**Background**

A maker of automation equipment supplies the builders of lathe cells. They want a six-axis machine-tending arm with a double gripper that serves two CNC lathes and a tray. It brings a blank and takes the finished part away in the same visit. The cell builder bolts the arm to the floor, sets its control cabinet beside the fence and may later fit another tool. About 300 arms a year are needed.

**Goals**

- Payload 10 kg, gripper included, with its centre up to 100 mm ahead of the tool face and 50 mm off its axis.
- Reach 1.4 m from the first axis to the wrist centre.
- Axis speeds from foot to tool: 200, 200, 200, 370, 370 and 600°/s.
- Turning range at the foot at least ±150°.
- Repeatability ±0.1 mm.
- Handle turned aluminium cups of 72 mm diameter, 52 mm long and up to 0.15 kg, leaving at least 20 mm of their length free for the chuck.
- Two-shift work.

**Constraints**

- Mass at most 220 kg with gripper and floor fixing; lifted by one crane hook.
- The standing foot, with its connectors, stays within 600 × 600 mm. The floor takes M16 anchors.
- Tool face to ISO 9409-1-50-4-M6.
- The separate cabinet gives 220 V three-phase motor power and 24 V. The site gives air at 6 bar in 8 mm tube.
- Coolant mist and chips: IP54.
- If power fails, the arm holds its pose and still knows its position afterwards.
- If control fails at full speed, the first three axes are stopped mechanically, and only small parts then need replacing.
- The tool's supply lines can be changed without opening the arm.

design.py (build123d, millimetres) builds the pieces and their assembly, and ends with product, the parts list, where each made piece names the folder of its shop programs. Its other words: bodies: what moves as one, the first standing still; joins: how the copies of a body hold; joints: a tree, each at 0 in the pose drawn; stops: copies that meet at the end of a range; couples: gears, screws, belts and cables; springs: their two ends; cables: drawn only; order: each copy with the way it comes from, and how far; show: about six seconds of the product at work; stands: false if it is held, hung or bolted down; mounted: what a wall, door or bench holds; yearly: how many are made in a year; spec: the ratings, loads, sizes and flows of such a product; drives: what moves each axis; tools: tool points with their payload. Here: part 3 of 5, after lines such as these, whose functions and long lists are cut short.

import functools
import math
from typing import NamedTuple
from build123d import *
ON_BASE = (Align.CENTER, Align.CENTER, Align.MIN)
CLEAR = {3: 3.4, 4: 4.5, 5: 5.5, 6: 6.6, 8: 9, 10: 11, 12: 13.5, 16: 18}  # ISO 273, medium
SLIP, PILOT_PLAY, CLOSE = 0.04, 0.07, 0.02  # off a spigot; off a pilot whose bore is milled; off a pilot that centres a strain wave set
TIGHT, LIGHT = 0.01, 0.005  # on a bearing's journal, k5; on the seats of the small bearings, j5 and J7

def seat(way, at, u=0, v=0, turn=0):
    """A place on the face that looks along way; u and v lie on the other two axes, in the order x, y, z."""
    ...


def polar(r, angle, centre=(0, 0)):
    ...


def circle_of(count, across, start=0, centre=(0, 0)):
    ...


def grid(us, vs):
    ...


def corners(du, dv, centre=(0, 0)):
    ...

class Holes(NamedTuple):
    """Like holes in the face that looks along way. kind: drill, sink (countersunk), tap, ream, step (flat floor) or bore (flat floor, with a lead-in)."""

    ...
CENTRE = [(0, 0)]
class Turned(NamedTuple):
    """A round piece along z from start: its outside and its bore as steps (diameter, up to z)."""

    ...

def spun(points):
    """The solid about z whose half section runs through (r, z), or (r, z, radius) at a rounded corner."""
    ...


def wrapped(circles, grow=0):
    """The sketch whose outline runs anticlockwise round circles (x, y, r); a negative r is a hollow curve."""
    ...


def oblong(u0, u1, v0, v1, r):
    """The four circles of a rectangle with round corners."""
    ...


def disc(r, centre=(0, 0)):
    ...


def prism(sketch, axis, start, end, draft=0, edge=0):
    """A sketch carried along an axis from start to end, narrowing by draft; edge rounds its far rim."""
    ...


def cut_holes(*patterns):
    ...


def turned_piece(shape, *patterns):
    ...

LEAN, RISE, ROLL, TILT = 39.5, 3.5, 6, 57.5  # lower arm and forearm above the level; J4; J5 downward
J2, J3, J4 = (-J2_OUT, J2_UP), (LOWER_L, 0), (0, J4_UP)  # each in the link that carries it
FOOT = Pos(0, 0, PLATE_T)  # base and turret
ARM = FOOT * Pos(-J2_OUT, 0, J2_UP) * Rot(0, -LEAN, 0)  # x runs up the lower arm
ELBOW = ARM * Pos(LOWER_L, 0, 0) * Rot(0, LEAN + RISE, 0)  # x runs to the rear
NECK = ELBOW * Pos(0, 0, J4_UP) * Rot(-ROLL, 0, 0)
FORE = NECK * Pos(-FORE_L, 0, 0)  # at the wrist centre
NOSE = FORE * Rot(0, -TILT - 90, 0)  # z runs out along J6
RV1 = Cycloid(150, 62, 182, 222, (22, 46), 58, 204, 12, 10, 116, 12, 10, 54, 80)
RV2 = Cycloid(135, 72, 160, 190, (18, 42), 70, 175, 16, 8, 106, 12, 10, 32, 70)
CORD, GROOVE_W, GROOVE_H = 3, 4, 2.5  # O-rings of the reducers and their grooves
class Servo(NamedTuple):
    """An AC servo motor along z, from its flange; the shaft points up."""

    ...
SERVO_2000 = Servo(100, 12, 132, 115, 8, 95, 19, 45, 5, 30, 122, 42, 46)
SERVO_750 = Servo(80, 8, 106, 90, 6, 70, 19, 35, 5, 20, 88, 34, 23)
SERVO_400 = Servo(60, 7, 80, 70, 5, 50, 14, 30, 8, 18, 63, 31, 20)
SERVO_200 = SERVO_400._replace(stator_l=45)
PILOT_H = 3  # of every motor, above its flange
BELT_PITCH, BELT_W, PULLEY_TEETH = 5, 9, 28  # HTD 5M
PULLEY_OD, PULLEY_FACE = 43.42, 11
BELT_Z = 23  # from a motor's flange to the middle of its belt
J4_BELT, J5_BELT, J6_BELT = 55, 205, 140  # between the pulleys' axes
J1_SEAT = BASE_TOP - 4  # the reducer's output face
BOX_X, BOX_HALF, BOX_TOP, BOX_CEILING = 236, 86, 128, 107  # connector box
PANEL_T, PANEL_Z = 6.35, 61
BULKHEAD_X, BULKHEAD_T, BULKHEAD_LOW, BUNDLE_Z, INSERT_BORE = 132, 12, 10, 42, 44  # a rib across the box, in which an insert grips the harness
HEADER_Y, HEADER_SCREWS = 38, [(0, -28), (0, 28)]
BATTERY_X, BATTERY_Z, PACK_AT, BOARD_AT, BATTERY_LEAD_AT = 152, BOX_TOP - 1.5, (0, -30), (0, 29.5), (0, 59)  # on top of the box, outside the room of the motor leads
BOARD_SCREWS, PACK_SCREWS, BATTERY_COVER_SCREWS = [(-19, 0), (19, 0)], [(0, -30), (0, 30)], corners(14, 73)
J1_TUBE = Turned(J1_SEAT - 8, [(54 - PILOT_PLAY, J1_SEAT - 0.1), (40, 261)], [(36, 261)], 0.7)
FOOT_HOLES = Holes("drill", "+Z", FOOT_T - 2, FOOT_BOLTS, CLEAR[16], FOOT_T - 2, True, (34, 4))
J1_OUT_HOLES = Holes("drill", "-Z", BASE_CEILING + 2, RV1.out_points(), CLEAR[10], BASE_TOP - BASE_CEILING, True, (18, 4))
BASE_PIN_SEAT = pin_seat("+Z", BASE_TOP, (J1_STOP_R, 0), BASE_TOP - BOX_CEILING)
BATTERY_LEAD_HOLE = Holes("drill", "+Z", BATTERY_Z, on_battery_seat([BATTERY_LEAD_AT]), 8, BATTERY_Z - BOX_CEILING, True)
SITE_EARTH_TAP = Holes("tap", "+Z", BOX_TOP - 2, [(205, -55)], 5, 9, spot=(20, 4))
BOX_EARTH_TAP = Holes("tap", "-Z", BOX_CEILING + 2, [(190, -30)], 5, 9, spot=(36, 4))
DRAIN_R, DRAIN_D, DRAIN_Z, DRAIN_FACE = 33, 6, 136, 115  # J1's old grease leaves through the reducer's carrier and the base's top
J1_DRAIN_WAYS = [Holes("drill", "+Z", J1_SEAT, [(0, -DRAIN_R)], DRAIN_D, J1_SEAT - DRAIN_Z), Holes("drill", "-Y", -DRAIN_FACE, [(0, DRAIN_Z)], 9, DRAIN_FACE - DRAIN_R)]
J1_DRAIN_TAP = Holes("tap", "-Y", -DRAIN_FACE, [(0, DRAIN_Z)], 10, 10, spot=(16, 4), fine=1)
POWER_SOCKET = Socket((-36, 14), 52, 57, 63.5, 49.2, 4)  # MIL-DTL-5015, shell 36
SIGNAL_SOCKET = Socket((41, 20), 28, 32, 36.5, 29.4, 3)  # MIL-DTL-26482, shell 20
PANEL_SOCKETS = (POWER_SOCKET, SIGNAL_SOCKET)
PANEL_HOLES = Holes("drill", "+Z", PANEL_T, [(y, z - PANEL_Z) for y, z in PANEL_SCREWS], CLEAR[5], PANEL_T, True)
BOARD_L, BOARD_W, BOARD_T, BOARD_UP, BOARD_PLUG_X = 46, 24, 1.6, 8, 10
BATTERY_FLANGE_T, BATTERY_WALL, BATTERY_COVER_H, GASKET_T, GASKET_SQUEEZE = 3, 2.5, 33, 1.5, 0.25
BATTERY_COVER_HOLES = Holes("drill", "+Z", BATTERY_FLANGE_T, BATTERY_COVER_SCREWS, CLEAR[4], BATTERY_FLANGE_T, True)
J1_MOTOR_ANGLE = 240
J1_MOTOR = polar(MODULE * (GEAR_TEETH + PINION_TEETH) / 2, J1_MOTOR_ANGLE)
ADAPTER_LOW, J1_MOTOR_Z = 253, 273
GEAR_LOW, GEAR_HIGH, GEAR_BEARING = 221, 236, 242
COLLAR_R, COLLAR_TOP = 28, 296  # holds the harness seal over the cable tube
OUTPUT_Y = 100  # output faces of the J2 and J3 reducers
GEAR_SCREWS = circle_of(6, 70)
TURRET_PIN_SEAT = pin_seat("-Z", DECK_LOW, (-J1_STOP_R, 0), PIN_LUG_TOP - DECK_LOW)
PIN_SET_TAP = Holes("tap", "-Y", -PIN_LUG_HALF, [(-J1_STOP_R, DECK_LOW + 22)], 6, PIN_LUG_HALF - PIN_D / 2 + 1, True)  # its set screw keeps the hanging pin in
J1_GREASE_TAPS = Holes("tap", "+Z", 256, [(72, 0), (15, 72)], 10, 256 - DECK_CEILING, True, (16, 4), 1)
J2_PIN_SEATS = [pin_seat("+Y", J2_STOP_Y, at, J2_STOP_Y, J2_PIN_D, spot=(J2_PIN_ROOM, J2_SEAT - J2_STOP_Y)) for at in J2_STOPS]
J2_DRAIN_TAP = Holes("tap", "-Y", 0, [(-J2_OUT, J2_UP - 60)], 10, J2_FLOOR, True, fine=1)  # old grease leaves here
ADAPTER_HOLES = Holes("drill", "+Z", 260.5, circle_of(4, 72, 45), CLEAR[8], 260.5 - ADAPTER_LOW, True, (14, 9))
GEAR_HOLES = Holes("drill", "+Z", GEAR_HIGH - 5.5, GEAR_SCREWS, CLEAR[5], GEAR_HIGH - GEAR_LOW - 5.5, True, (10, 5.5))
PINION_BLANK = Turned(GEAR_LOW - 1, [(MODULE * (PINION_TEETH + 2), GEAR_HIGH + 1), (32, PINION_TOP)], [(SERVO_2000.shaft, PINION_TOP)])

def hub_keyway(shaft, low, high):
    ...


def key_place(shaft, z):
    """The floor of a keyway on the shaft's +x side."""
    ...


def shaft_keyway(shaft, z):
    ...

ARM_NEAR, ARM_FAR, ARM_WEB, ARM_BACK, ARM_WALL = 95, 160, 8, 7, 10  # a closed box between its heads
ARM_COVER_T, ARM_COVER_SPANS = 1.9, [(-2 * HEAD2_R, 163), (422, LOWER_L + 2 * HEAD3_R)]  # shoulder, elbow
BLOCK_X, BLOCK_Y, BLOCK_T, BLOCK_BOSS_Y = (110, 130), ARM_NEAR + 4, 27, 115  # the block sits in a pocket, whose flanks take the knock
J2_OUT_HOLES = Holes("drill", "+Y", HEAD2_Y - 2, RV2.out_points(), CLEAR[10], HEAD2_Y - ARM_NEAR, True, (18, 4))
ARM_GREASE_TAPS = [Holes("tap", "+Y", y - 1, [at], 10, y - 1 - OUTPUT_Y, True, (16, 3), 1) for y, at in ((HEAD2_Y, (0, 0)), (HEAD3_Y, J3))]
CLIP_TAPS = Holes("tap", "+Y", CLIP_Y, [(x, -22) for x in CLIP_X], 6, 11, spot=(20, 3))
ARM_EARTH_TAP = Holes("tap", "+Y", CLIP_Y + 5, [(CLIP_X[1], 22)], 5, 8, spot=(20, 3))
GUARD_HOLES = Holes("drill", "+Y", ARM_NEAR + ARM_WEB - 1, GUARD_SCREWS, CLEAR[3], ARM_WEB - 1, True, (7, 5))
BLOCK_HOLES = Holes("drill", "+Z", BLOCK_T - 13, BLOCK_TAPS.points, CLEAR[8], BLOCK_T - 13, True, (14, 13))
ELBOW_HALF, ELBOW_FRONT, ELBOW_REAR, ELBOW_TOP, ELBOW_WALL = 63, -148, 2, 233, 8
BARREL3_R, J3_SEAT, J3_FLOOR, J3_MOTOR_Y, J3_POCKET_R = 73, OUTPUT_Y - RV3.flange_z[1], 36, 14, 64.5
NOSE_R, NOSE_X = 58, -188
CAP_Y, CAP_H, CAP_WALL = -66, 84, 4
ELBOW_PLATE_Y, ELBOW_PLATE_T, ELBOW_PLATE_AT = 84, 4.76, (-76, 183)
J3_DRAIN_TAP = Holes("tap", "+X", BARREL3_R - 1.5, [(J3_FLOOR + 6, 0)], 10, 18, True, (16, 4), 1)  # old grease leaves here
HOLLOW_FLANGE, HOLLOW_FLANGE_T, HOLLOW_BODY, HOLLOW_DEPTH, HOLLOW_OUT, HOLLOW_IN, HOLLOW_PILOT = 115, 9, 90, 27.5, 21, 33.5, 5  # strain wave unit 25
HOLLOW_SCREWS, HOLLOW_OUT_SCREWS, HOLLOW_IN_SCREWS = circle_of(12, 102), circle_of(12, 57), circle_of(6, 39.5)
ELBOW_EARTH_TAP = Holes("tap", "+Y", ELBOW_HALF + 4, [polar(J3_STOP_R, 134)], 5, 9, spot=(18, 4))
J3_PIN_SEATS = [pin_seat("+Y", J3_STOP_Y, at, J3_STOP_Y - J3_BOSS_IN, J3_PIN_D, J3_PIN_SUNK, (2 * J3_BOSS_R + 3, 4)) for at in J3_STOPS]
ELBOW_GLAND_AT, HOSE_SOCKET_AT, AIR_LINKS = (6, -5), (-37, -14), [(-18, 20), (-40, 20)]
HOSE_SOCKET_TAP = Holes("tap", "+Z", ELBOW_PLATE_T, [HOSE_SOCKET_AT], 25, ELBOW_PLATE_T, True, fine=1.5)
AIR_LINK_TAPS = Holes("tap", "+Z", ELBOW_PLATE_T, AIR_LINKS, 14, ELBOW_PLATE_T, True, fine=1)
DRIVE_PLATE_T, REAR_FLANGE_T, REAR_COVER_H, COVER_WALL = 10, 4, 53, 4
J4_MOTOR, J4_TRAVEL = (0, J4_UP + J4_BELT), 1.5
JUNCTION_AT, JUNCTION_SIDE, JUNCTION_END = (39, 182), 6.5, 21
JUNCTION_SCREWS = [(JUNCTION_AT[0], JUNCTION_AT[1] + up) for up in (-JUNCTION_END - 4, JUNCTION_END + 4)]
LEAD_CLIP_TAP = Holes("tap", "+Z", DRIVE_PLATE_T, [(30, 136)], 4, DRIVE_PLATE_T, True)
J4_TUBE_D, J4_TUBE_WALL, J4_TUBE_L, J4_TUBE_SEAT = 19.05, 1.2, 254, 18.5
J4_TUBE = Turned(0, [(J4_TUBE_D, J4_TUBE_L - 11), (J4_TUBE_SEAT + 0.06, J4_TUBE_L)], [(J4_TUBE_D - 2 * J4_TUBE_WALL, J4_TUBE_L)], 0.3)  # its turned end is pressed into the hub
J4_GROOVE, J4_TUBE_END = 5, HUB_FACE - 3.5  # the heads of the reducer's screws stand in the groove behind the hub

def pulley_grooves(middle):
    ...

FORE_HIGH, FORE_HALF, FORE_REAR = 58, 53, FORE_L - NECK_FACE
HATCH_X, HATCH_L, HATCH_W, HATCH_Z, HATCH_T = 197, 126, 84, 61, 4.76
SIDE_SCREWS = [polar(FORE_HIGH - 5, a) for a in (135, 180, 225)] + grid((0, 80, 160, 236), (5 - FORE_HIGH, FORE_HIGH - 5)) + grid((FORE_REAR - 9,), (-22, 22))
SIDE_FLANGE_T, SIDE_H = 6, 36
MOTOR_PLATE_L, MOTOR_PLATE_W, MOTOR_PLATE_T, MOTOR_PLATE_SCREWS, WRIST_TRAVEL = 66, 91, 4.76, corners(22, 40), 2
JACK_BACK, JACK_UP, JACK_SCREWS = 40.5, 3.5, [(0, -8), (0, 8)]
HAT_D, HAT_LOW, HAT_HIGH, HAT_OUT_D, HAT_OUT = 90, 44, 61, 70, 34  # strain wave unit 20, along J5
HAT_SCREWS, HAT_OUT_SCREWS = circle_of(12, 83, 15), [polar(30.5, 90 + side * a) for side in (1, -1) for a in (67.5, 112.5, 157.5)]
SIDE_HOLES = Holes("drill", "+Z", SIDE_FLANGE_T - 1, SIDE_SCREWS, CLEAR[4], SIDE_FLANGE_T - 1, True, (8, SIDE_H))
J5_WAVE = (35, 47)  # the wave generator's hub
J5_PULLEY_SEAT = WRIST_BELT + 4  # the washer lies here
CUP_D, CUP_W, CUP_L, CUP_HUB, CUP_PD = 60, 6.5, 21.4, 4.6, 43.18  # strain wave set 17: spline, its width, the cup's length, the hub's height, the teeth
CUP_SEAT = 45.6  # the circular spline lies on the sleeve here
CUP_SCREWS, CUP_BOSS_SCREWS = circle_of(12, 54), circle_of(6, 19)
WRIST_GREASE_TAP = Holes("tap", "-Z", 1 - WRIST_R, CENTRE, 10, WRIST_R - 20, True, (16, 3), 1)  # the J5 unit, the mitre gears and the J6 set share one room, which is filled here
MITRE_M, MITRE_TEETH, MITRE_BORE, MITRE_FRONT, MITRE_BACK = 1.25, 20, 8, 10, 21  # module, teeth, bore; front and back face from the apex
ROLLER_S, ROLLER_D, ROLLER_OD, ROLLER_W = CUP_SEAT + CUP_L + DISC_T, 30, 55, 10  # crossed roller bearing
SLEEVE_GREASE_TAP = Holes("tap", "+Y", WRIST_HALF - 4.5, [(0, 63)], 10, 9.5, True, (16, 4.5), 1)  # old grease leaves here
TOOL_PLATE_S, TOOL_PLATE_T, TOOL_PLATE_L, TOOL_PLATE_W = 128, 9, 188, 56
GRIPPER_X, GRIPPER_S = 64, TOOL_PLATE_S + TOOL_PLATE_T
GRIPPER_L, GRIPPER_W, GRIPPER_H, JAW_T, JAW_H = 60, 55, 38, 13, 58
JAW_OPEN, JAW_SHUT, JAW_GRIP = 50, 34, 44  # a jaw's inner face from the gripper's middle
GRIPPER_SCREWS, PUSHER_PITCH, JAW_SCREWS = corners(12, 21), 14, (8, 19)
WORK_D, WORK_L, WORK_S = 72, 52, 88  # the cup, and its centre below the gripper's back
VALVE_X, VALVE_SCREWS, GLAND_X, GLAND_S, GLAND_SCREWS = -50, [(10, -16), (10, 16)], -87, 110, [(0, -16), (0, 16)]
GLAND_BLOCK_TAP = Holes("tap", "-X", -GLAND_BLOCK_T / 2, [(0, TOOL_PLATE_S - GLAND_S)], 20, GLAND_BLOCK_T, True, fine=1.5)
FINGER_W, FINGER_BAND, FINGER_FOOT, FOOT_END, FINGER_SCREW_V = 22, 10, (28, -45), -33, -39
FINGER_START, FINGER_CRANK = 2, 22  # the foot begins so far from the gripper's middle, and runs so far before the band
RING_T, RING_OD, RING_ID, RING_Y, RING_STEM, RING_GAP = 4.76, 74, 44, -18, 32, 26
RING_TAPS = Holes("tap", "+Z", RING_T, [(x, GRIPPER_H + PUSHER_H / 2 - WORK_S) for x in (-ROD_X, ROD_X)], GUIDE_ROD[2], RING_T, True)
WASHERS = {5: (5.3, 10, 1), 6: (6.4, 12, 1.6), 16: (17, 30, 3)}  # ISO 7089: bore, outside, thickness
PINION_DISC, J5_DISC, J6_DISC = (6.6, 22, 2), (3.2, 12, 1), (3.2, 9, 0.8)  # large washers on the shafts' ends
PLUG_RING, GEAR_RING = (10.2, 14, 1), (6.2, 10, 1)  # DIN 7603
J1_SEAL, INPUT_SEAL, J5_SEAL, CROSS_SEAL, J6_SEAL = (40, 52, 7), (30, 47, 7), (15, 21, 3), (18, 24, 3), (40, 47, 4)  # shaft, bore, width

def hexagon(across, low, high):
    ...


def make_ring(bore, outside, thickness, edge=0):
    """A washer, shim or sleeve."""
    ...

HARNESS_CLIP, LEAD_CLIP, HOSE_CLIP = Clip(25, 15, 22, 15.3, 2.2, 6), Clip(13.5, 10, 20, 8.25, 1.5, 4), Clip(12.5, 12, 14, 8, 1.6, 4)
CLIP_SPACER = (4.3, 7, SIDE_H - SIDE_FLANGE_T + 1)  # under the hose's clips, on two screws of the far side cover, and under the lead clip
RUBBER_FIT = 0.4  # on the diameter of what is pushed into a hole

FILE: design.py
BATTERY_BUSH = (3.2, BATTERY_LEAD_HOLE.d + RUBBER_FIT, 10)
J1_BUSH, J4_BUSH = (34, J1_TUBE.bore[0][0], 39), (15, J4_TUBE.bore[0][0], 20)  # bore, the tube's bore, collar


def make_tube_bush(bore, tube, collar):
    """It is pushed into a tube's mouth, at z = 0, and gives the leads a round lip."""
    r = tube / 2 + 0.02
    return spun([(bore / 2, -8), (r - 0.3, -8), (r, -7), (r, 0), (collar / 2, 0), (collar / 2, 2.5, 0.4), (bore / 2, 2.5, 2)])


def make_lead_seal(shape, ways):
    return turned_piece(shape, *[Holes("drill", "+Z", shape.end, [at], d, shape.end - shape.start, True) for at, d in ways])


LOCKNUT_T = 5


def make_harness_gland(size, ways):
    r, body = size.thread / 2, size.across / 2 - 0.5
    with BuildPart() as gland:
        add(spun([(0, -size.thread_l), (r - 0.7, -size.thread_l), (r, 0.7 - size.thread_l), (r, 0), (body, 0), (body, size.high, 5), (0, size.high)]))
        add([hexagon(size.across, 1, 6), hexagon(size.across, 10, size.high - 10)])
        cut_holes(Holes("bore", "-Z", -size.thread_l, CENTRE, size.bore, size.thread_l + size.insert))
        cut_holes(*[Holes("drill", "+Z", size.high, [at], d, size.high - size.insert, True) for at, d in ways])
    return gland.part


def locknut_tap(size):
    return Holes("tap", "+Z", LOCKNUT_T, CENTRE, size.thread, LOCKNUT_T, True, fine=1.5)


def make_locknut(size):
    with BuildPart() as nut:
        add(hexagon(size.across, 0, LOCKNUT_T))
        cut_holes(locknut_tap(size))
    return nut.part


GLAND_THREAD, GLAND_H, HOSE_D = 8, 27, 12


def make_gland():
    with BuildPart() as gland:
        add(spun([(0, -GLAND_THREAD), (9.3, -GLAND_THREAD), (10, 0.7 - GLAND_THREAD), (10, 0), (12, 0), (12, GLAND_H, 5), (0, GLAND_H)]))
        add([hexagon(25, 1, 6.5), hexagon(25, 8, 17)])
        Hole(HOSE_D / 2 + 0.2, 2 * GLAND_H)
    return gland.part


UNION_IN, UNION_OUT = 22, 12  # ends of an air union, from the plate's face


def make_air_union(inner_tube):
    with BuildPart() as union:
        add([turned_piece(Turned(-UNION_IN, [(12, 4 - UNION_IN), (14, 0), (13, UNION_OUT)])), hexagon(17, 0, 5)])
        add(turned_piece(Turned(-UNION_IN, [(inner_tube + 0.2, 8 - UNION_IN), (inner_tube - 1.5, UNION_OUT - 8), (8.2, UNION_OUT)], edge=0)), mode=Mode.SUBTRACT)
    return union.part


LUG_T, LUG_L = 0.8, 17


def make_earth_lug():
    with BuildPart() as lug:
        add(prism(wrapped([(0, 0, 5), (10, 0, 2)]), "Z", 0, LUG_T))
        add(prism(disc(2.4, (0, 2.5)), "X", 9, LUG_L))
        Hole(2.65, 1)
    return lug.part


SOCKET_T, SOCKET_BACK = 3, 16


def socket_holes(size):
    return Holes("drill", "+Z", SOCKET_T, size.points(), CLEAR[size.m], SOCKET_T, True)


def make_panel_socket(size):
    """Only the outer ring of its contacts is drawn"""
    mouth = size.barrel - 5
    with BuildPart() as socket:
        with BuildSketch():
            RectangleRounded(size.flange, size.flange, 3)
        extrude(amount=SOCKET_T)
        add(turned_piece(Turned(-SOCKET_BACK, [(size.back, 0), (size.barrel, 20)])))
        cut_holes(socket_holes(size), Holes("bore", "+Z", 20, CENTRE, mouth, 12))
        with Locations((0, mouth / 2 - 0.5, 8)):  # key
            Box(3, 3, 10, align=ON_BASE)
        with Locations(*[(*at, 8) for at in circle_of(18, 0.75 * mouth)]):
            Cylinder(size.back / 56, 8, align=ON_BASE)
    return socket.part


# The leads are made and tested on the bench. The arm's two large plugs stay in the base; those at the other end of each lead pass the J1 tube, the glands and the
# J4 tube one behind the other. Each kind has its own size: across, along, high
LEAD_PLUGS = {"Arm power plug": (14, 52, 32), "Arm signal plug": (10, 32, 18), "Motor lead plug": (14, 19, 18), "Wrist lead plug": (11, 8, 10), "Encoder lead plug": (8, 6, 9), "Tool lead plug": (10, 6, 9)}
PLUG_NOSE = 4
JUNCTION_T, JUNCTION_FRONT, JUNCTION_REAR = 3, 28, 8
HEADER_T, HEADER_H, HEADER_SIDE, HEADER_END, HEADER_WING = 3, 20, 9, 23, 17  # the arm's plug stands on a wing, on the outer side
HOSE_SOCKET_BACK, HOSE_SOCKET_AIR = 10, [(4.5, 4.5), (-4.5, 4.5)]

JUNCTION_HOLES = Holes("drill", "+Z", JUNCTION_T, [(y - JUNCTION_AT[0], z - JUNCTION_AT[1]) for y, z in JUNCTION_SCREWS], CLEAR[3], JUNCTION_T, True)
HEADER_HOLES = Holes("drill", "+Z", HEADER_T, HEADER_SCREWS, CLEAR[4], HEADER_T, True)
JUNCTION_PORTS = [(name, seat(way, at, 0, up)) for way, at in (("+Z", JUNCTION_REAR), ("-Z", -JUNCTION_FRONT)) for name, up in zip(["Wrist lead plug"] * 2 + ["Encoder lead plug"] * 2, (4, 15, -15, -6))]
HEADER_PORTS = [[(large, Pos(side * HEADER_WING, 0, HEADER_H)), *[(small, Pos(0, up, HEADER_H)) for up in (12, -12)]]
                for side, large, small in ((-1, "Arm power plug", "Motor lead plug"), (1, "Arm signal plug", "Encoder lead plug"))]
HOSE_SOCKET_PORTS = [("Tool lead plug", seat("-Z", -HOSE_SOCKET_BACK, 0, -5))]


def plug_nose(name, grow=0):
    """One corner is rounded more than the others, as a key."""
    u, v = (size / 2 - 1 for size in LEAD_PLUGS[name][:2])
    return prism(wrapped([(1.5 - u, 1.5 - v, 1.5), *oblong(-u, u, -v, v, 0.5)[1:]], grow), "Z", 0, -PLUG_NOSE)


def make_lead_plug(name):
    across, along, high = LEAD_PLUGS[name]
    with BuildPart() as plug:
        add(prism(wrapped(oblong(-across / 2, across / 2, -along / 2, along / 2, 2)), "Z", 0, high, edge=1))
        add(plug_nose(name, TIGHT))
    return plug.part


def cut_ports(ports):
    for name, at in ports:
        add(plug_nose(name).moved(at), mode=Mode.SUBTRACT)


def make_junction():
    with BuildPart() as junction:
        add(prism(wrapped(oblong(-8, 8, -JUNCTION_END - 8, JUNCTION_END + 8, 3)), "Z", 0, JUNCTION_T))
        add(prism(wrapped(oblong(-JUNCTION_SIDE, JUNCTION_SIDE, -JUNCTION_END, JUNCTION_END, 2.8)), "Z", -JUNCTION_FRONT, JUNCTION_REAR))
        cut_holes(JUNCTION_HOLES)
        cut_ports(JUNCTION_PORTS)
    return junction.part


def make_header(ports):
    large, at = ports[0]
    x, end = at.position.X, LEAD_PLUGS[large][1] / 2 + 2
    with BuildPart() as header:
        add(prism(wrapped(oblong(-6, 6, -HEADER_END - 10, HEADER_END + 10, 3)), "Z", 0, HEADER_T))
        add(prism(wrapped(oblong(-HEADER_SIDE, HEADER_SIDE, -HEADER_END, HEADER_END, 1.5)), "Z", 0, HEADER_H))
        add(prism(wrapped(oblong(x - HEADER_SIDE, x + HEADER_SIDE, -end, end, 1.5)), "Z", 0, HEADER_H))
        cut_holes(HEADER_HOLES)
        cut_ports(ports)
    return header.part


def make_hose_socket():
    with BuildPart() as socket:
        add([turned_piece(Turned(-HOSE_SOCKET_BACK, [(HOSE_SOCKET_TAP.d, 0), (ROUND_PLUGS["power"][0], 16)])), hexagon(30, 0, 4)])
        cut_holes(Holes("step", "-Z", -HOSE_SOCKET_BACK, HOSE_SOCKET_AIR, 4.2, 8))
        cut_ports(HOSE_SOCKET_PORTS)
    return socket.part


HOSE_PLUG_L = 46


def make_hose_plug():
    r = ROUND_PLUGS["power"][0] / 2
    with BuildPart() as plug:
        add([spun([(0, 4), (r + 3, 4), (r + 3, 19, 1), (r - 2, 19), (r - 2, 32), (10, 32), (10, HOSE_PLUG_L, 3), (0, HOSE_PLUG_L)]), hexagon(21, 34, 41)])
        cut_holes(plug_thread("power"), Holes("step", "+Z", HOSE_PLUG_L, CENTRE, HOSE_D, 12))
    return plug.part


PACK_T = 2
PACK_HOLES = Holes("drill", "+Z", PACK_T, PACK_SCREWS, CLEAR[3], PACK_T, True)


def make_battery_pack():
    with BuildPart() as pack:
        add(prism(wrapped(oblong(-15, 15, -34, 34, 9)), "Z", 0, PACK_T))
        for x in (-7.2, 7.2):
            add(prism(disc(7.5, (x, 9)), "Y", -25, 25))
        cut_holes(PACK_HOLES)
    return pack.part


STANDOFF_M, STANDOFF_PITCH, STANDOFF_STUD, STANDOFF_AF, STANDOFF_DEPTH = 3, 0.5, 6, 5.5, 6
STANDOFF_TAP = Holes("tap", "+Z", BOARD_UP, CENTRE, STANDOFF_M, STANDOFF_DEPTH, True)


def make_standoff():
    down, undercut = (Align.CENTER, Align.CENTER, Align.MAX), 1.5 * STANDOFF_PITCH
    with BuildPart() as standoff:
        Cylinder(0.59 * STANDOFF_AF, BOARD_UP, align=ON_BASE)
        chamfer(standoff.edges().filter_by(GeomType.CIRCLE), 0.08 * STANDOFF_AF)
        with BuildSketch():
            RegularPolygon(STANDOFF_AF / 2, 6, major_radius=False, rotation=30)
        extrude(amount=BOARD_UP, mode=Mode.INTERSECT)
        cut_holes(STANDOFF_TAP)
        Cylinder(STANDOFF_M / 2 - 0.65 * STANDOFF_PITCH, undercut, align=down)
        with Locations((0, 0, -undercut)):
            Cylinder(STANDOFF_M / 2, STANDOFF_STUD - undercut, align=down)
        chamfer(standoff.edges().group_by(Axis.Z)[0], 0.6 * STANDOFF_PITCH)
    return standoff.part


# ---------------------------------------------------------------- bought motors, reducers and belts

SHAFT_TAP_M, SHAFT_TAP_L = 6, 16.5
SMALL_SOCKET, SMALL_SOCKET_H, SMALL_PLUG_H = 10, 4, 12
ROUND_PLUGS = {"power": (28, 29), "encoder": (18, 25)}  # thread, and height of the lead above the socket's foot


def servo_sockets(servo):
    """The feet of the power and the encoder socket."""
    if servo is SERVO_2000:
        return {"power": seat("-Y", -servo.frame / 2, 0, 22 - servo.stator_l), "encoder": seat("-Y", -0.38 * servo.frame, 0, 23 - servo.length)}
    return {"power": seat("-Y", -servo.frame / 2, 8, 10 - servo.stator_l), "encoder": seat("-Y", -servo.frame / 2, -8, 11 - servo.length)}


def servo_socket(servo, kind):
    with Locations(servo_sockets(servo)[kind]):
        if servo is SERVO_2000:
            d = ROUND_PLUGS[kind][0]
            add(prism(wrapped(oblong(-d / 2 - 3, d / 2 + 3, -d / 2 - 3, d / 2 + 3, 3)), "Z", -4, 4))
            add(turned_piece(Turned(0, [(d, 16)])))
        else:
            add(prism(wrapped(oblong(-SMALL_SOCKET / 2, SMALL_SOCKET / 2, -SMALL_SOCKET / 2, SMALL_SOCKET / 2, 2)), "Z", -0.17 * servo.frame, SMALL_SOCKET_H))


def socket_threads(servo, kind):
    foot = servo_sockets(servo)[kind]
    return [{"male": True, "d": ROUND_PLUGS[kind][0], "pitch": 1.5, "from": list((foot * Pos(0, 0, 16)).position), "to": list((foot * Pos(0, 0, 4)).position)}]


def servo_section(servo):
    """The square frame, its corners relieved for the screws."""
    half = servo.frame / 2
    notch = half - servo.points()[0][0] + servo.m + 0.5
    with BuildSketch() as section:
        Rectangle(servo.frame, servo.frame)
        with Locations(*corners(half, half)):
            RectangleRounded(2 * notch, 2 * notch, servo.m, mode=Mode.SUBTRACT)
    return section.sketch


def flange_holes(servo):
    """The two small sizes have a tapped flange."""
    kind, d = ("tap", servo.m) if servo.m == 5 else ("drill", CLEAR[servo.m])
    return Holes(kind, "+Z" if kind == "tap" else "-Z", 0 if kind == "tap" else -servo.flange_t, servo.points(), d, servo.flange_t, True)


def journal(servo):
    return servo.shaft + 5


def shaft_tap(servo):
    return Holes("tap", "+Z", servo.shaft_l, CENTRE, SHAFT_TAP_M, SHAFT_TAP_L, True)


def make_motor_housing(servo):
    with BuildPart() as housing:
        with BuildSketch():
            Rectangle(servo.frame, servo.frame)
            Circle(servo.corner / 2, mode=Mode.INTERSECT)
        extrude(amount=-servo.flange_t)
        extrude(servo_section(servo), amount=servo.stator_l, dir=(0, 0, -1))
        add(turned_piece(Turned(-1, [(servo.pilot - PILOT_PLAY, PILOT_H)])))
        servo_socket(servo, "power")
        add(prism(disc(0.44 * servo.frame), "Z", -servo.stator_l, -servo.flange_t - 4), mode=Mode.SUBTRACT)
        Hole(journal(servo) / 2 + 0.05, servo.length)
        cut_holes(flange_holes(servo))
    return housing.part


def make_motor_stator(servo):
    """Laminations, with the winding's heads at both ends."""
    low, high, f = 1 - servo.stator_l, -servo.flange_t - 5, servo.frame
    head = 0.1 * f
    return turned_piece(Turned(low, [(0.8 * f, low + head), (0.88 * f, high - head), (0.8 * f, high)], [(0.56 * f, low + head), (0.5 * f, high - head), (0.56 * f, high)], 1))


def make_motor_rotor(servo):
    """Shaft and magnets, with the brake's disc and the encoder's."""
    f, brake, rear = servo.frame, -servo.stator_l - 10, -servo.stator_l - servo.brake_l
    with BuildPart() as rotor:
        add(turned_piece(Turned(rear - 10, [(0.45 * f, rear - 8), (8, rear), (journal(servo), brake - 4), (0.6 * f, brake), (journal(servo), 1 + 0.1 * f - servo.stator_l),
                                            (0.5 * f - 1, -servo.flange_t - 5 - 0.1 * f), (journal(servo), servo.shoulder), (servo.shaft - 0.01, servo.shaft_l)])))
        shaft_keyway(servo.shaft, servo.key_z)
        if servo.shaft > 14:
            cut_holes(shaft_tap(servo))
    return rotor.part


def make_motor_brake(servo):
    with BuildPart() as brake:
        add(prism(servo_section(servo), "Z", -servo.stator_l, -servo.stator_l - servo.brake_l))
        add(prism(disc(0.3 * servo.frame + 1), "Z", -servo.stator_l - 14.2, -servo.stator_l - 9.8), mode=Mode.SUBTRACT)
        Hole(journal(servo) / 2 + 0.05, servo.length)
    return brake.part


def make_motor_encoder(servo):
    front, r = -servo.stator_l - servo.brake_l, 0.38 * servo.frame
    with BuildPart() as encoder:
        add(prism(disc(r), "Z", front, -servo.length, edge=3))
        servo_socket(servo, "encoder")
        add(prism(disc(r - 3), "Z", front, front - 12), mode=Mode.SUBTRACT)
    return encoder.part


def plug_thread(kind):
    return Holes("tap", "-Z", 4, CENTRE, ROUND_PLUGS[kind][0], 12.5, True, fine=1.5)


def make_round_plug(kind):
    """A right-angle plug with a coupling nut; its lead leaves along +x."""
    d, high = ROUND_PLUGS[kind]
    with BuildPart() as plug:
        add(spun([(0, 4), (d / 2 + 3, 4), (d / 2 + 3, 19, 1), (0.42 * d, 19), (0.42 * d, 4 + 1.7 * d, 0.3 * d), (0, 4 + 1.7 * d)]))
        add(prism(disc(0.3 * d, (0, high)), "X", 0, d + 4, edge=1.5))
        cut_holes(plug_thread(kind))
    return plug.part


SMALL_LEAD = (12, 7.5)  # where the lead leaves: out, up


def make_small_plug():
    half = SMALL_SOCKET / 2
    with BuildPart() as plug:
        add(prism(wrapped(oblong(-half - 2, half + 2, -half - 2, half + 2, 3)), "Z", 0, SMALL_PLUG_H, edge=1.5))
        add(prism(disc(3.6, (0, SMALL_LEAD[1])), "X", 0, SMALL_LEAD[0]))
        add(prism(wrapped(oblong(-half, half, -half, half, 2), -TIGHT), "Z", 0, SMALL_SOCKET_H), mode=Mode.SUBTRACT)
    return plug.part


CASE_START, PILOT_RING = 7, 4  # a reducer's case, from the output face; its O-ring's groove, from the flange
TUBE_SEAT = 12  # where the J1 reducer holds the cable tube


def ring_groove(bore, low):
    add(spun([(bore / 2, low), (bore / 2 + GROOVE_H, low), (bore / 2 + GROOVE_H, low + GROOVE_W), (bore / 2, low + GROOVE_W)]), mode=Mode.SUBTRACT)


def case_holes(unit):
    low, high = unit.flange_z
    return Holes("drill", "-Z", low, unit.case_points(), CLEAR[unit.case_m], high - low, True)


def make_reducer_case(unit):
    """The ring of pins, with the outer races of the main bearings."""
    low, high = unit.flange_z
    with BuildPart() as case:
        add(turned_piece(Turned(CASE_START, [(unit.pilot - PILOT_PLAY, low), (unit.flange, high), (unit.pilot - PILOT_PLAY, unit.case_end)],
                                [(unit.carrier + 0.1, low + 3), (unit.carrier + 6, high + 3), (unit.carrier + 0.1, unit.case_end)]), case_holes(unit)))
        ring_groove(unit.pilot - 2 * GROOVE_H, high + PILOT_RING)
    return case.part


def make_reducer_carrier(unit):
    """The output flange with its cranks and the two cycloid discs."""
    low, high = unit.flange_z
    bore = [(J1_SEAL[0] + 0.1, TUBE_SEAT), (unit.bore, unit.length)] if unit is RV1 else [(unit.bore, unit.length)]
    middle, r = (low + high) / 2 + 3, unit.face_ring / 2
    with BuildPart() as carrier:
        add(turned_piece(Turned(0, [(unit.carrier - PILOT_PLAY, low + 3.1), (unit.carrier + 5, middle - 0.5), (unit.carrier - 10, middle + 0.5), (unit.carrier + 5, high + 2.9), (unit.carrier - PILOT_PLAY, unit.length)], bore), unit.out_taps))
        add(spun([(r, 0), (r + GROOVE_W, 0), (r + GROOVE_W, GROOVE_H), (r, GROOVE_H)]), mode=Mode.SUBTRACT)
        if unit is RV1:
            cut_holes(Holes("drill", "-Z", 0, J1_DRAIN_WAYS[0].points, DRAIN_D, unit.length, True))
    return carrier.part


INPUT_WEB, INPUT_L = 14, 42  # of an input gear, beyond the motor's shaft
SLEEVE_TOP = GEAR_LOW - J1_SEAT
INPUT_SLEEVE_TAPS = Holes("tap", "+Z", SLEEVE_TOP, GEAR_SCREWS, 5, 9, True)


def make_input_gear(servo):
    """Drawn on the motor's shaft."""
    end = servo.shaft_l + INPUT_L
    with BuildPart() as gear:
        add(turned_piece(Turned(servo.shoulder, [(INPUT_SEAL[0], servo.shaft_l + 8), (22, end)], [(servo.shaft, servo.shaft_l + 1), (CLEAR[SHAFT_TAP_M], servo.shaft_l + INPUT_WEB), (11, end)], 1)))
        hub_keyway(servo.shaft, servo.shoulder, servo.shaft_l + 1)
    return gear.part


def make_input_sleeve():
    return turned_piece(Turned(TUBE_SEAT + 0.1, [(RV1.bore - 2, SLEEVE_TOP - 9), (84, SLEEVE_TOP), (50 - SLIP, SLEEVE_TOP + 3)], [(44, SLEEVE_TOP + 3)]), INPUT_SLEEVE_TAPS)


HOLLOW_HOLES = Holes("drill", "+Z", HOLLOW_FLANGE_T, HOLLOW_SCREWS, CLEAR[4], HOLLOW_FLANGE_T, True)
HOLLOW_OUT_TAPS = Holes("tap", "+Z", HOLLOW_OUT, HOLLOW_OUT_SCREWS, 4, 6, True)
HOLLOW_IN_TAPS = Holes("tap", "-Z", -HOLLOW_IN, HOLLOW_IN_SCREWS, 3, 4.5, True)


def make_hollow_housing():
    return turned_piece(Turned(-HOLLOW_DEPTH, [(HOLLOW_BODY - PILOT_PLAY, 0), (HOLLOW_FLANGE, HOLLOW_FLANGE_T), (HOLLOW_BODY, HOLLOW_OUT - HOLLOW_PILOT)], [(35.9, -16), (64, 2), (76.9, HOLLOW_OUT - HOLLOW_PILOT)]), HOLLOW_HOLES)


def make_hollow_output():
    return turned_piece(Turned(2.3, [(76 - 0.02, HOLLOW_OUT)], [(35.9, HOLLOW_OUT - 1), (40, HOLLOW_OUT)]), HOLLOW_OUT_TAPS)


def make_hollow_input():
    return turned_piece(Turned(-HOLLOW_IN, [(46 - 0.02, -HOLLOW_DEPTH - 0.4), (35, -14), (63, -4), (35, HOLLOW_OUT + 1)], [(29, HOLLOW_OUT + 1)]), HOLLOW_IN_TAPS)


HAT_PD = 51
HAT_OUT_TAPS = Holes("tap", "-Z", HAT_OUT, HAT_OUT_SCREWS, 4, 8.5, True)


def make_hat_housing():
    """The outer race of the roller bearing, with the hat-shaped flexspline."""
    with BuildPart() as housing:
        add(turned_piece(Turned(HAT_LOW, [(HAT_D - PILOT_PLAY, HAT_HIGH)], [(HAT_OUT_D + 0.1, HAT_HIGH - 3), (48, HAT_HIGH)]), Holes("drill", "+Z", HAT_HIGH, HAT_SCREWS, CLEAR[3], HAT_HIGH - HAT_LOW, True)))
        with Locations((0, 0, J5_WAVE[0])):
            add(make_ring(HAT_PD - 1, HAT_PD, HAT_HIGH - 2 - J5_WAVE[0]))
    return housing.part


def make_hat_output():
    return turned_piece(Turned(HAT_OUT, [(HAT_OUT_D - PILOT_PLAY, HAT_HIGH - 3.1)], [(HAT_PD + 0.3, HAT_HIGH - 3.1)]), HAT_OUT_TAPS)


def make_hat_wave_generator():
    low, high = J5_WAVE
    with BuildPart() as plug:
        add(turned_piece(Turned(low, [(HAT_PD - 1.3, low + 8), (21, high)], [(9, high)], 0.3)))
        hub_keyway(9, low, high)
    return plug.part


CUP_BOSS_T = 3.6


def make_circular_spline():
    return turned_piece(Turned(0, [(CUP_D - CLOSE, CUP_W)], [(CUP_PD + 0.1, CUP_W)]), Holes("drill", "+Z", CUP_W, CUP_SCREWS, CLEAR[3], CUP_W, True))


def make_flexspline():
    r, low = CUP_PD / 2 - 0.15, -CUP_L
    with BuildPart() as cup:
        add(spun([(5.5, low), (13.6, low), (13.6, low + 0.3), (r - 0.3, low + 0.3, 2), (r - 0.3, -0.5), (r, 0), (r, CUP_W), (r - 0.8, CUP_W), (r - 0.8, low + 0.8, 1.5), (13.6, low + 0.8), (13.6, low + CUP_BOSS_T), (5.5, low + CUP_BOSS_T)]))
        cut_holes(Holes("drill", "-Z", low, CUP_BOSS_SCREWS, CLEAR[5], CUP_BOSS_T, True))
    return cup.part


def make_cup_wave_generator():
    with BuildPart() as plug:
        add(turned_piece(Turned(0, [(CUP_PD - 2.2, CUP_W - 0.3), (18.8, CUP_W + CUP_HUB)], [(MITRE_BORE, CUP_W + CUP_HUB)], 0.3)))
        hub_keyway(MITRE_BORE, 0, CUP_W + CUP_HUB)
    return plug.part


ROLLER_PITCH, ROLLER_H = 21, 2.7  # radius of the rollers' circle; half a roller's diagonal


def make_roller_outer_ring():
    p, c, r = ROLLER_PITCH + 0.25, ROLLER_W / 2, ROLLER_OD / 2
    return spun([(p, 0), (r - 0.5, 0), (r, 0.5), (r, ROLLER_W - 0.5), (r - 0.5, ROLLER_W), (p, ROLLER_W), (p, c + ROLLER_H), (p + ROLLER_H, c), (p, c - ROLLER_H)])


def make_roller_inner_ring():
    p, c, r = ROLLER_PITCH, ROLLER_W / 2, ROLLER_D / 2
    return spun([(r, 0), (p, 0), (p, c - ROLLER_H), (p + ROLLER_H, c), (p, c + ROLLER_H), (p, ROLLER_W), (r, ROLLER_W)])


PULLEY_FLANGE, PULLEY_FLANGE_T, PULLEY_HUB = 48, 1.5, 30
PULLEY_TAP = Holes("tap", "+Y", PULLEY_HUB / 2, [(0, SERVO_400.shoulder + 4)], 5, PULLEY_HUB / 2 - 6, True)
BELT_BACK, BELT_LAND, BELT_TOOTH = 1.17, 0.57, [(0.58, 1.94), (1.07, 1.6), (1.44, 0.97), (1.7, 0)]  # HTD 5M, about the pitch line


def make_pulley(flanged):
    """Drawn on the motor's shaft. Each belt has one pulley without flanges, over which it is slipped."""
    low, high = BELT_Z - PULLEY_FACE / 2, BELT_Z + PULLEY_FACE / 2
    steps = [(PULLEY_HUB, low - PULLEY_FLANGE_T), (PULLEY_FLANGE, low), (PULLEY_OD, high), (PULLEY_FLANGE, high + PULLEY_FLANGE_T)] if flanged else [(PULLEY_HUB, low), (PULLEY_OD, high)]
    with BuildPart() as pulley:
        add(turned_piece(Turned(SERVO_400.shoulder, steps, [(SERVO_400.shaft, steps[-1][1])], 0), PULLEY_TAP))
        pulley_grooves(BELT_Z)
        hub_keyway(SERVO_400.shaft, SERVO_400.shoulder, high + PULLEY_FLANGE_T)
    return pulley.part


def make_belt(span):
    """Round two like pulleys at x = 0 and x = span."""
    r = PULLEY_TEETH * BELT_PITCH / (2 * math.pi)
    half = span + math.pi * r

    def point(s, h):
        side, s = divmod(s % (2 * half), half)
        x, y = (s, r + h) if s < span else polar(r + h, 90 - math.degrees((s - span) / r), (span, 0))
        return (span - x, -y) if side else (x, y)

    tooth = [(-u, depth) for u, depth in BELT_TOOTH[::-1]] + BELT_TOOTH
    with BuildPart() as belt:
        with BuildSketch():
            add(wrapped([(0, 0, r + BELT_BACK), (span, 0, r + BELT_BACK)]))
            Polygon(*[point(k * BELT_PITCH + u, -BELT_LAND - depth) for k in range(round(2 * half / BELT_PITCH)) for u, depth in tooth][::-1], align=None, mode=Mode.SUBTRACT)
        extrude(amount=BELT_W / 2, both=True)
    return belt.part


MITRE_FACE, MITRE_HUB = 5, 20


def make_mitre_gear():
    """The apex of its cone is the origin; a tooth lies on +x."""
    cone = MITRE_M * MITRE_TEETH / math.sqrt(2)
    toe = 1 - MITRE_FACE / cone
    at = lambda scale, up: (scale * (cone + up) / math.sqrt(2), scale * (cone - up) / math.sqrt(2))  # (r, z), up from the pitch cone
    gap = [(-1.25, 0.42), (-0.6, 0.6), (0, 0.82), (0.6, 1.1), (1.3, 1.5)]  # height and half width, in modules
    outline = [(up * MITRE_M, side * half * MITRE_M) for side in (1, -1) for up, half in gap[::side]]
    with BuildPart() as cutter:
        for scale in (toe - 0.05, 1.05):
            with BuildSketch(Plane((at(scale, 0)[0], 0, at(scale, 0)[1]), (1, 0, -1), (1, 0, 1))):
                Polygon(*[(scale * u, scale * v) for u, v in outline][::-1], align=None)
        loft()
    with BuildPart() as gear:
        front, heel = at(toe, -1.6 * MITRE_M), at(1, -2 * MITRE_M)
        add(spun([(MITRE_BORE / 2, MITRE_FRONT), (front[0], MITRE_FRONT), at(toe, MITRE_M), at(1, MITRE_M), heel, (MITRE_HUB / 2, heel[1]), (MITRE_HUB / 2, MITRE_BACK), (MITRE_BORE / 2, MITRE_BACK)]))
        with PolarLocations(0, MITRE_TEETH, 180 / MITRE_TEETH):
            add(cutter.part, mode=Mode.SUBTRACT)
        hub_keyway(MITRE_BORE, MITRE_FRONT - 1, MITRE_BACK)
    return gear.part


# ---------------------------------------------------------------- bought grippers and valves

ROD_D, ROD_Z, PISTON_Y, RACK_Y, PISTON_D, PISTON_L, PISTON_BACK = 8, 19, 18, -4.2, 16, 8, 58
GRIPPER_TAPS = [Holes("tap", "-Z", 0, GRIPPER_SCREWS, 5, 8, True), Holes("tap", "+Z", GRIPPER_H, grid((0,), (-PUSHER_PITCH, 0, PUSHER_PITCH)), 5, 9, True)]
JAW_HOLES = {side: Holes("drill", "+X", JAW_T - 4.4, [(side * y, WORK_S + FINGER_SCREW_V) for y in JAW_SCREWS], CLEAR[4], JAW_T - 4.4, True, (8, 4.4)) for side in (-1, 1)}
SPARE_PORTS = Holes("step", "-Y", -GRIPPER_W / 2, [(-20, 13), (20, 25)], 4, 1)  # plugged
SWITCH_Z, SWITCH_W, SWITCH_L, PORT_X, PORT_H = (7, 31), 3, 20, (-20, 20), 9
VALVE_L, VALVE_W, VALVE_H, VALVE_EAR = 30, 44, 24, 14
VALVE_HOLES = Holes("drill", "+Z", VALVE_EAR, VALVE_SCREWS, CLEAR[4], VALVE_EAR, True, (8, VALVE_H - VALVE_EAR))


def make_gripper_body():
    half = GRIPPER_L / 2
    with BuildPart() as body:
        add(prism(wrapped(oblong(-GRIPPER_W / 2, GRIPPER_W / 2, 0, GRIPPER_H, 1.5)), "X", -half, half))
        for side in (1, -1):
            for y in (PISTON_Y, RACK_Y):
                add(prism(disc(ROD_D / 2 + 0.03, (side * y, ROD_Z)), "X", -half, half), mode=Mode.SUBTRACT)
            add(prism(disc(PISTON_D / 2 + 0.03, (side * PISTON_Y, ROD_Z)), "X", side * (JAW_SHUT - PISTON_BACK), side * (JAW_OPEN - PISTON_BACK + PISTON_L)), mode=Mode.SUBTRACT)
        with Locations(*[(0, side * (GRIPPER_W - SWITCH_W) / 2, z) for side in (1, -1) for z in SWITCH_Z]):
            Box(GRIPPER_L, SWITCH_W, SWITCH_W, mode=Mode.SUBTRACT)
        for x in PORT_X:  # push-in fittings
            add(prism(disc(4, (x, ROD_Z)), "Y", GRIPPER_W / 2, GRIPPER_W / 2 + PORT_H, edge=1))
        cut_holes(*GRIPPER_TAPS, SPARE_PORTS)
    return body.part


def make_gripper_jaw():
    """Its inner face lies on x = 0; it carries a piston rod and a rack."""
    with BuildPart() as jaw:
        add(prism(wrapped(oblong(-GRIPPER_W / 2, GRIPPER_W / 2, 1, JAW_H, 2)), "X", 0, JAW_T))
        for y in (PISTON_Y, RACK_Y):
            add(prism(disc(ROD_D / 2, (y, ROD_Z)), "X", 0, -JAW_SHUT - GRIPPER_L / 2))
        add(prism(disc(PISTON_D / 2, (PISTON_Y, ROD_Z)), "X", -PISTON_BACK, PISTON_L - PISTON_BACK))
        cut_holes(*JAW_HOLES.values())
    return jaw.part


def make_jaw_switch():
    with BuildPart() as switch:
        Box(SWITCH_L, SWITCH_W, SWITCH_W)
    return switch.part


def make_valve_block():
    with BuildPart() as valves:
        add(prism(wrapped(oblong(-VALVE_L / 2, VALVE_L / 2, -VALVE_W / 2, VALVE_W / 2, 2)), "Z", 0, VALVE_H, edge=1))
        with Locations((0, 0, VALVE_H)):  # between the two valves
            Box(VALVE_L, 1, 2 * (VALVE_H - VALVE_EAR), mode=Mode.SUBTRACT)
        cut_holes(VALVE_HOLES)
    return valves.part


# ---------------------------------------------------------------- where the pieces sit

PANEL = FOOT * seat("+X", BOX_X, 0, PANEL_Z)
PANEL_FACE = PANEL * Pos(0, 0, PANEL_T)
EARTH_LUGS = [FOOT * BOX_EARTH_TAP.places()[0] * Rot(0, 0, -90), ARM * ARM_EARTH_TAP.places()[0], ELBOW * ELBOW_EARTH_TAP.places()[0] * Rot(0, 0, -134)]
SOCKETS = [PANEL_FACE * Pos(*socket.at) for socket in PANEL_SOCKETS]
HEADERS = [FOOT * seat("+X", BULKHEAD_X, y, PANEL_Z) for y in (-HEADER_Y, HEADER_Y)]  # power, signal
INSERTS = [FOOT * Pos(0, 0, COLLAR_TOP), FOOT * seat("+X", BULKHEAD_X, 0, BUNDLE_Z, -90)]  # turret, base
J1_MOUTHS = [FOOT * seat("+Z", J1_TUBE.end), FOOT * seat("-Z", J1_TUBE.start)]
BATTERY = FOOT * Pos(BATTERY_X, 0, BATTERY_Z)
BATTERY_COVER = BATTERY * Pos(0, 0, GASKET_T - GASKET_SQUEEZE)
PACK, BOARD = BATTERY * Pos(*PACK_AT), BATTERY * seat("+Z", BOARD_UP, *BOARD_AT, -90)
STANDOFFS = [BOARD * Pos(*at, -BOARD_UP) for at in BOARD_SCREWS]
J1_UNIT, J1_GEAR = FOOT * Pos(0, 0, J1_SEAT), FOOT * Rot(0, 0, J1_MOTOR_ANGLE)
J1_PINION = FOOT * Pos(*J1_MOTOR) * Rot(0, 0, J1_MOTOR_ANGLE)
J2_CASE, J2_OUTPUT = FOOT * seat("-Y", OUTPUT_Y, *J2), ARM * seat("-Y", OUTPUT_Y)
J3_CASE, J3_OUTPUT = ELBOW * seat("-Y", OUTPUT_Y), ARM * seat("-Y", OUTPUT_Y, *J3)
ARM_COVER, STOP_BLOCK, GUARD = ARM * seat("+Y", ARM_FAR), ARM * seat("-Y", BLOCK_Y), ARM * seat("-Y", ARM_NEAR, *J3)
CLIPS = [ARM * at * Rot(0, 0, 90) * Pos(-HARNESS_CLIP.screw, 0) for at in CLIP_TAPS.places()]
ARM_GLANDS = [ARM_COVER * Pos(0, 0, ARM_COVER_T), ARM_COVER * seat("+Z", ARM_COVER_T, *J3, 180)]  # on J2, on J3
CAP, DRIVE_PLATE = ELBOW * seat("-Y", CAP_Y), ELBOW * seat("+X", ELBOW_REAR)
REAR_COVER = DRIVE_PLATE * Pos(0, 0, DRIVE_PLATE_T)
JUNCTION = REAR_COVER * Pos(*JUNCTION_AT)
LEAD_SPACER, LEAD_CLIP_TURN = DRIVE_PLATE * LEAD_CLIP_TAP.places()[0], -38  # the clip's bundle points at J4
LEAD_CLIP_AT = LEAD_SPACER * seat("+Z", CLIP_SPACER[2], turn=LEAD_CLIP_TURN) * Pos(-LEAD_CLIP.screw, 0)
ELBOW_PLATE = ELBOW * seat("+Y", ELBOW_PLATE_Y, *ELBOW_PLATE_AT)
ELBOW_ENTRY, HOSE_SOCKET = [ELBOW_PLATE * Pos(*at, ELBOW_PLATE_T) for at in (ELBOW_GLAND_AT, HOSE_SOCKET_AT)]
PORTS_AT = [(name, frame * at) for frame, ports in (*zip(HEADERS, HEADER_PORTS), (JUNCTION, JUNCTION_PORTS), (HOSE_SOCKET, HOSE_SOCKET_PORTS)) for name, at in ports]
PLUGGED = {name: [at for kind, at in PORTS_AT if kind == name] for name in LEAD_PLUGS}  # those in the base come first
J4_CASE, J4_OUTPUT = ELBOW * seat("-X", NOSE_X, *J4), NECK * seat("-X", NOSE_X)
J4_AXIS, AHEAD = ELBOW * seat("+X", 0, *J4), NECK * seat("-X", 0)
J4_MOUTHS = [AHEAD * seat("+Z", J4_TUBE_END), AHEAD * seat("-Z", J4_TUBE_END - J4_TUBE_L)]
SIDES = [FORE * seat("+Y", FORE_HALF), FORE * seat("-Y", -FORE_HALF)]  # far, near
HOSE_SCREWS = {(160, 5 - FORE_HIGH): -90, (80, 5 - FORE_HIGH): -115}  # of the far side cover, whose y points down, and the turn of each one's clip
HOSE_CLIPS = [SIDES[0] * seat("+Z", SIDE_H, *at, turn) * Pos(-HOSE_CLIP.screw, 0) for at, turn in HOSE_SCREWS.items()]
COVER_HOLES = [SIDE_HOLES._replace(points=[at for at in SIDE_SCREWS if at not in HOSE_SCREWS]), SIDE_HOLES]
HOSE_SPACERS = [SIDES[0] * Pos(*at, SIDE_HOLES.at) for at in HOSE_SCREWS]
MOTOR_PLATES = [side * Pos(x, 0) for side, x in zip(SIDES, (J5_BELT, J6_BELT))]
JACKS = [plate * Pos(-JACK_BACK, 0) for plate in MOTOR_PLATES]
HATCHES = [FORE * seat("+Z", HATCH_Z, HATCH_X), FORE * seat("-Z", -HATCH_Z, HATCH_X)]
J5_AXIS, J5_OUTPUT = FORE * seat("+Y", 0), NOSE * seat("+Y", 0, turn=180)
CROSS_AXIS, WRIST_SIDE = FORE * seat("-Y", 0), NOSE * seat("-Y", 0)

J6_AXIS = NOSE * Rot(0, 0, 180 / MITRE_TEETH + (180 + TILT) % (360 / MITRE_TEETH))  # the mitre gears' teeth mesh
CUP_SET, CUP_WAVE = NOSE * seat("-Z", CUP_SEAT), J6_AXIS * seat("-Z", CUP_SEAT)
TOOL = NOSE * Pos(0, 0, TOOL_PLATE_S)
VALVES, GLAND_BLOCK = TOOL * seat("-Z", 0, VALVE_X), TOOL * seat("-Z", 0, GLAND_X)
TOOL_GLAND = GLAND_BLOCK * GLAND_BLOCK_TAP.places()[0]
GRIPPERS = [NOSE * Pos(x, 0, GRIPPER_S) for x in (GRIPPER_X, -GRIPPER_X)]  # left, right
JAW_SIDES = [(gripper * Rot(0, 0, turn), gap) for gripper, gap in zip(GRIPPERS, (JAW_GRIP, JAW_OPEN)) for turn in (0, 180)]
JAWS = [side * Pos(gap, 0) for side, gap in JAW_SIDES]
FACING = [GRIPPERS[0], GRIPPERS[1] * Rot(0, 0, 180)]  # the cup stands out along -y
CRANKS = (-1, 1, 1, -1)  # the side of each jaw toward which its finger runs
FINGERS = [side * seat("-Y", crank * FINGER_START, gap - JAW_GRIP, WORK_S) for (side, gap), crank in zip(JAW_SIDES, CRANKS)]
FINGER_COPIES = ["Finger-1", "Mirrored finger-1", "Mirrored finger-2", "Finger-2"]
PUSHERS = [facing * Pos(0, 0, GRIPPER_H) for facing in FACING]
RINGS = [facing * seat("-Y", RING_Y + RING_T, 0, WORK_S) for facing in FACING]
GUIDE_SEATS = [ring * seat("-Z", 0, *at) for ring in RINGS for at in RING_TAPS.points]
SWITCHES = [gripper * Pos(0, (GRIPPER_W - SWITCH_W) / 2, z) for gripper in GRIPPERS for z in SWITCH_Z]
CUP = FACING[0] * seat("-Y", RING_Y, 0, WORK_S)


class Motor(NamedTuple):
    servo: Servo
    name: str
    copy: int
    at: Location
    on: str
    plug_turns: tuple  # power, encoder

    def part(self, part):
        return f"{self.name} {part}-{self.copy}"

    def plug(self, kind):
        return self.at * servo_sockets(self.servo)[kind] * Rot(0, 0, self.plug_turns[kind == "encoder"])

    @property
    def key(self):
        return self.at * key_place(self.servo.shaft, self.servo.key_z)


MOTORS = {"J1": Motor(SERVO_2000, "Motor 2 kW", 1, FOOT * seat("-Z", J1_MOTOR_Z, *J1_MOTOR, -J1_MOTOR_ANGLE), "turret", (180, 180)),
          "J2": Motor(SERVO_2000, "Motor 2 kW", 2, FOOT * seat("+Y", 0, *J2), "turret", (0, 0)),
          "J3": Motor(SERVO_750, "Motor 750 W", 1, ELBOW * seat("+Y", J3_MOTOR_Y, turn=-90), "elbow", (90, 90)),
          "J4": Motor(SERVO_400, "Motor 400 W", 1, ELBOW * seat("+X", ELBOW_REAR, *J4_MOTOR, 90), "elbow", (-90, 90)),
          "J5": Motor(SERVO_200, "Motor 200 W", 1, MOTOR_PLATES[0] * Rot(0, 0, 180), "forearm", (180, 180)),
          "J6": Motor(SERVO_200, "Motor 200 W", 2, MOTOR_PLATES[1], "forearm", (0, 0))}
M1, M2, M3, M4, M5, M6 = MOTORS.values()
PULLEYS = [M4.at, M5.at, M6.at, SIDES[1]]  # the last is on the cross shaft
MITRES = [CROSS_AXIS, J6_AXIS]


def on(frames, holes, lift=0):
    """The places of a pattern's screws."""
    return [frame * at * Pos(0, 0, lift) for frame in (frames if isinstance(frames, list) else [frames]) for at in holes.places()]


def pilot_ring(case, unit):
    return case * Pos(0, 0, unit.flange_z[1] + PILOT_RING + GROOVE_W / 2)


def face_ring(output):
    return output * Pos(0, 0, GROOVE_H - CORD / 2)


def bearing_places(frame, starts):
    return [frame * Pos(0, 0, z) for z in starts]


FOOT_WASHERS = on(FOOT, FOOT_HOLES)
CLIP_WASHERS = on(ARM, CLIP_TAPS, HARNESS_CLIP.legs)
EARTH_WASHERS = [*on(FOOT, SITE_EARTH_TAP), *[lug * Pos(0, 0, LUG_T) for lug in EARTH_LUGS]]
J1_STOP_SEATS = on(FOOT, BASE_PIN_SEAT[0]) + on(FOOT, TURRET_PIN_SEAT[0])
J2_STOP_SEATS, J3_STOP_SEATS = [[on(frame, bore)[0] for bore, _ in seats] for frame, seats in ((FOOT, J2_PIN_SEATS), (ELBOW, J3_PIN_SEATS))]
GREASE_PORTS = [*on(FOOT, J1_GREASE_TAPS), *on(FOOT, J2_DRAIN_TAP), *on(ARM, ARM_GREASE_TAPS[0]), *on(ARM, ARM_GREASE_TAPS[1]), *on(ELBOW, J3_DRAIN_TAP),
                *on(FOOT, J1_DRAIN_TAP), *on(NOSE, WRIST_GREASE_TAP), *on(NOSE, SLEEVE_GREASE_TAP)]
GEAR_RINGS = [m.at * Pos(0, 0, m.servo.shaft_l + INPUT_WEB) for m in (M2, M3)]
REDUCING_UNIONS = on(ELBOW_PLATE, AIR_LINK_TAPS)
J4_MOTOR_WASHERS = on(M4.at, flange_holes(SERVO_400), DRIVE_PLATE_T)
PLATE_WASHERS = [plate * Pos(*at, MOTOR_PLATE_T) for plate in MOTOR_PLATES for at in MOTOR_PLATE_SCREWS]
PINION_WASHER = [J1_PINION * seat("-Z", PINION_BLANK.start)]
J5_WASHERS = [J5_AXIS * seat("-Z", J5_WAVE[0]), J5_AXIS * seat("+Z", J5_PULLEY_SEAT)]
J6_WASHERS = [J6_AXIS * Pos(0, 0, CUP_SEAT), *[at * seat("-Z", MITRE_FRONT) for at in MITRES]]


def over(washers, size):
    return [at * Pos(0, 0, size[2]) for at in washers]


class Screws(NamedTuple):
    """bodies: the body of them all, or of each equal share of them."""

    standard: str
    m: float
    length: int
    places: list
    bodies: str


JAW_BODIES = ["left outer jaw", "left inner jaw", "right inner jaw", "right outer jaw"]
# Socket screws are class 12.9, button and countersunk ones 10.9. All but the earth screws go in with medium threadlocker.
SCREWS = {
    "Foot screw": Screws("ISO4762", 16, 40, over(FOOT_WASHERS, WASHERS[16]), "base"),
    "Connector plate screw": Screws("ISO7380", 5, 14, on(PANEL, PANEL_HOLES), "base"),
    "Power socket screw": Screws("ISO4762", POWER_SOCKET.m, 8, on(SOCKETS[0], socket_holes(POWER_SOCKET)), "base"),
    "Socket screw": Screws("ISO4762", SIGNAL_SOCKET.m, 8, on(SOCKETS[1], socket_holes(SIGNAL_SOCKET)), "base"),
    "Header screw": Screws("ISO4762", 4, 12, on(HEADERS, HEADER_HOLES), "base"),
    "Earth screw": Screws("ISO4762", 5, 8, over(EARTH_WASHERS, WASHERS[5]), ["base", "base", "lower arm", "elbow"]),
    "Battery pack screw": Screws("ISO7380", 3, 8, on(PACK, PACK_HOLES), "base"),
    "Battery cover screw": Screws("ISO7380", 4, 10, on(BATTERY_COVER, BATTERY_COVER_HOLES), "base"),
    "Board screw": Screws("ISO7380", 3, 6, [BOARD * Pos(*at, BOARD_T) for at in BOARD_SCREWS], "base"),
    "J1 output screw": Screws("ISO4762", 10, 40, on(FOOT, J1_OUT_HOLES), "base"),
    "J1 case screw": Screws("ISO4762", 10, 40, on(J1_UNIT, case_holes(RV1)), "turret"),
    "Stop pin screw": Screws("ISO4026", 6, 12, on(FOOT, PIN_SET_TAP), "turret"),
    "Centre gear screw": Screws("ISO4762", 5, 16, on(J1_GEAR, GEAR_HOLES), "J1 gear"),
    "Adapter screw": Screws("ISO4762", 8, 20, on(J1_PINION, ADAPTER_HOLES), "turret"),
    "J1 motor screw": Screws("ISO4762", 8, 22, on(M1.at, flange_holes(SERVO_2000)), "turret"),
    "Pinion screw": Screws("ISO4762", SHAFT_TAP_M, 25, over(PINION_WASHER, PINION_DISC), "J1 rotor"),
    "J2 motor screw": Screws("ISO4762", 8, 25, on(M2.at, flange_holes(SERVO_2000)), "turret"),
    "Input gear screw": Screws("ISO4762", SHAFT_TAP_M, 25, over(GEAR_RINGS, GEAR_RING), ["J2 rotor", "J3 rotor"]),
    "J2 case screw": Screws("ISO4762", 8, 40, on(J2_CASE, case_holes(RV2)), "turret"),
    "J2 output screw": Screws("ISO4762", 10, 35, on(ARM, J2_OUT_HOLES), "lower arm"),
    "Stop block screw": Screws("ISO4762", 8, 30, on(STOP_BLOCK, BLOCK_HOLES), "lower arm"),
    "J3 guard screw": Screws("TAPPING", 2.9, 16, on(ARM, GUARD_HOLES), "lower arm"),
    "Clip screw": Screws("ISO4762", 6, 12, over(CLIP_WASHERS, WASHERS[6]), "lower arm"),
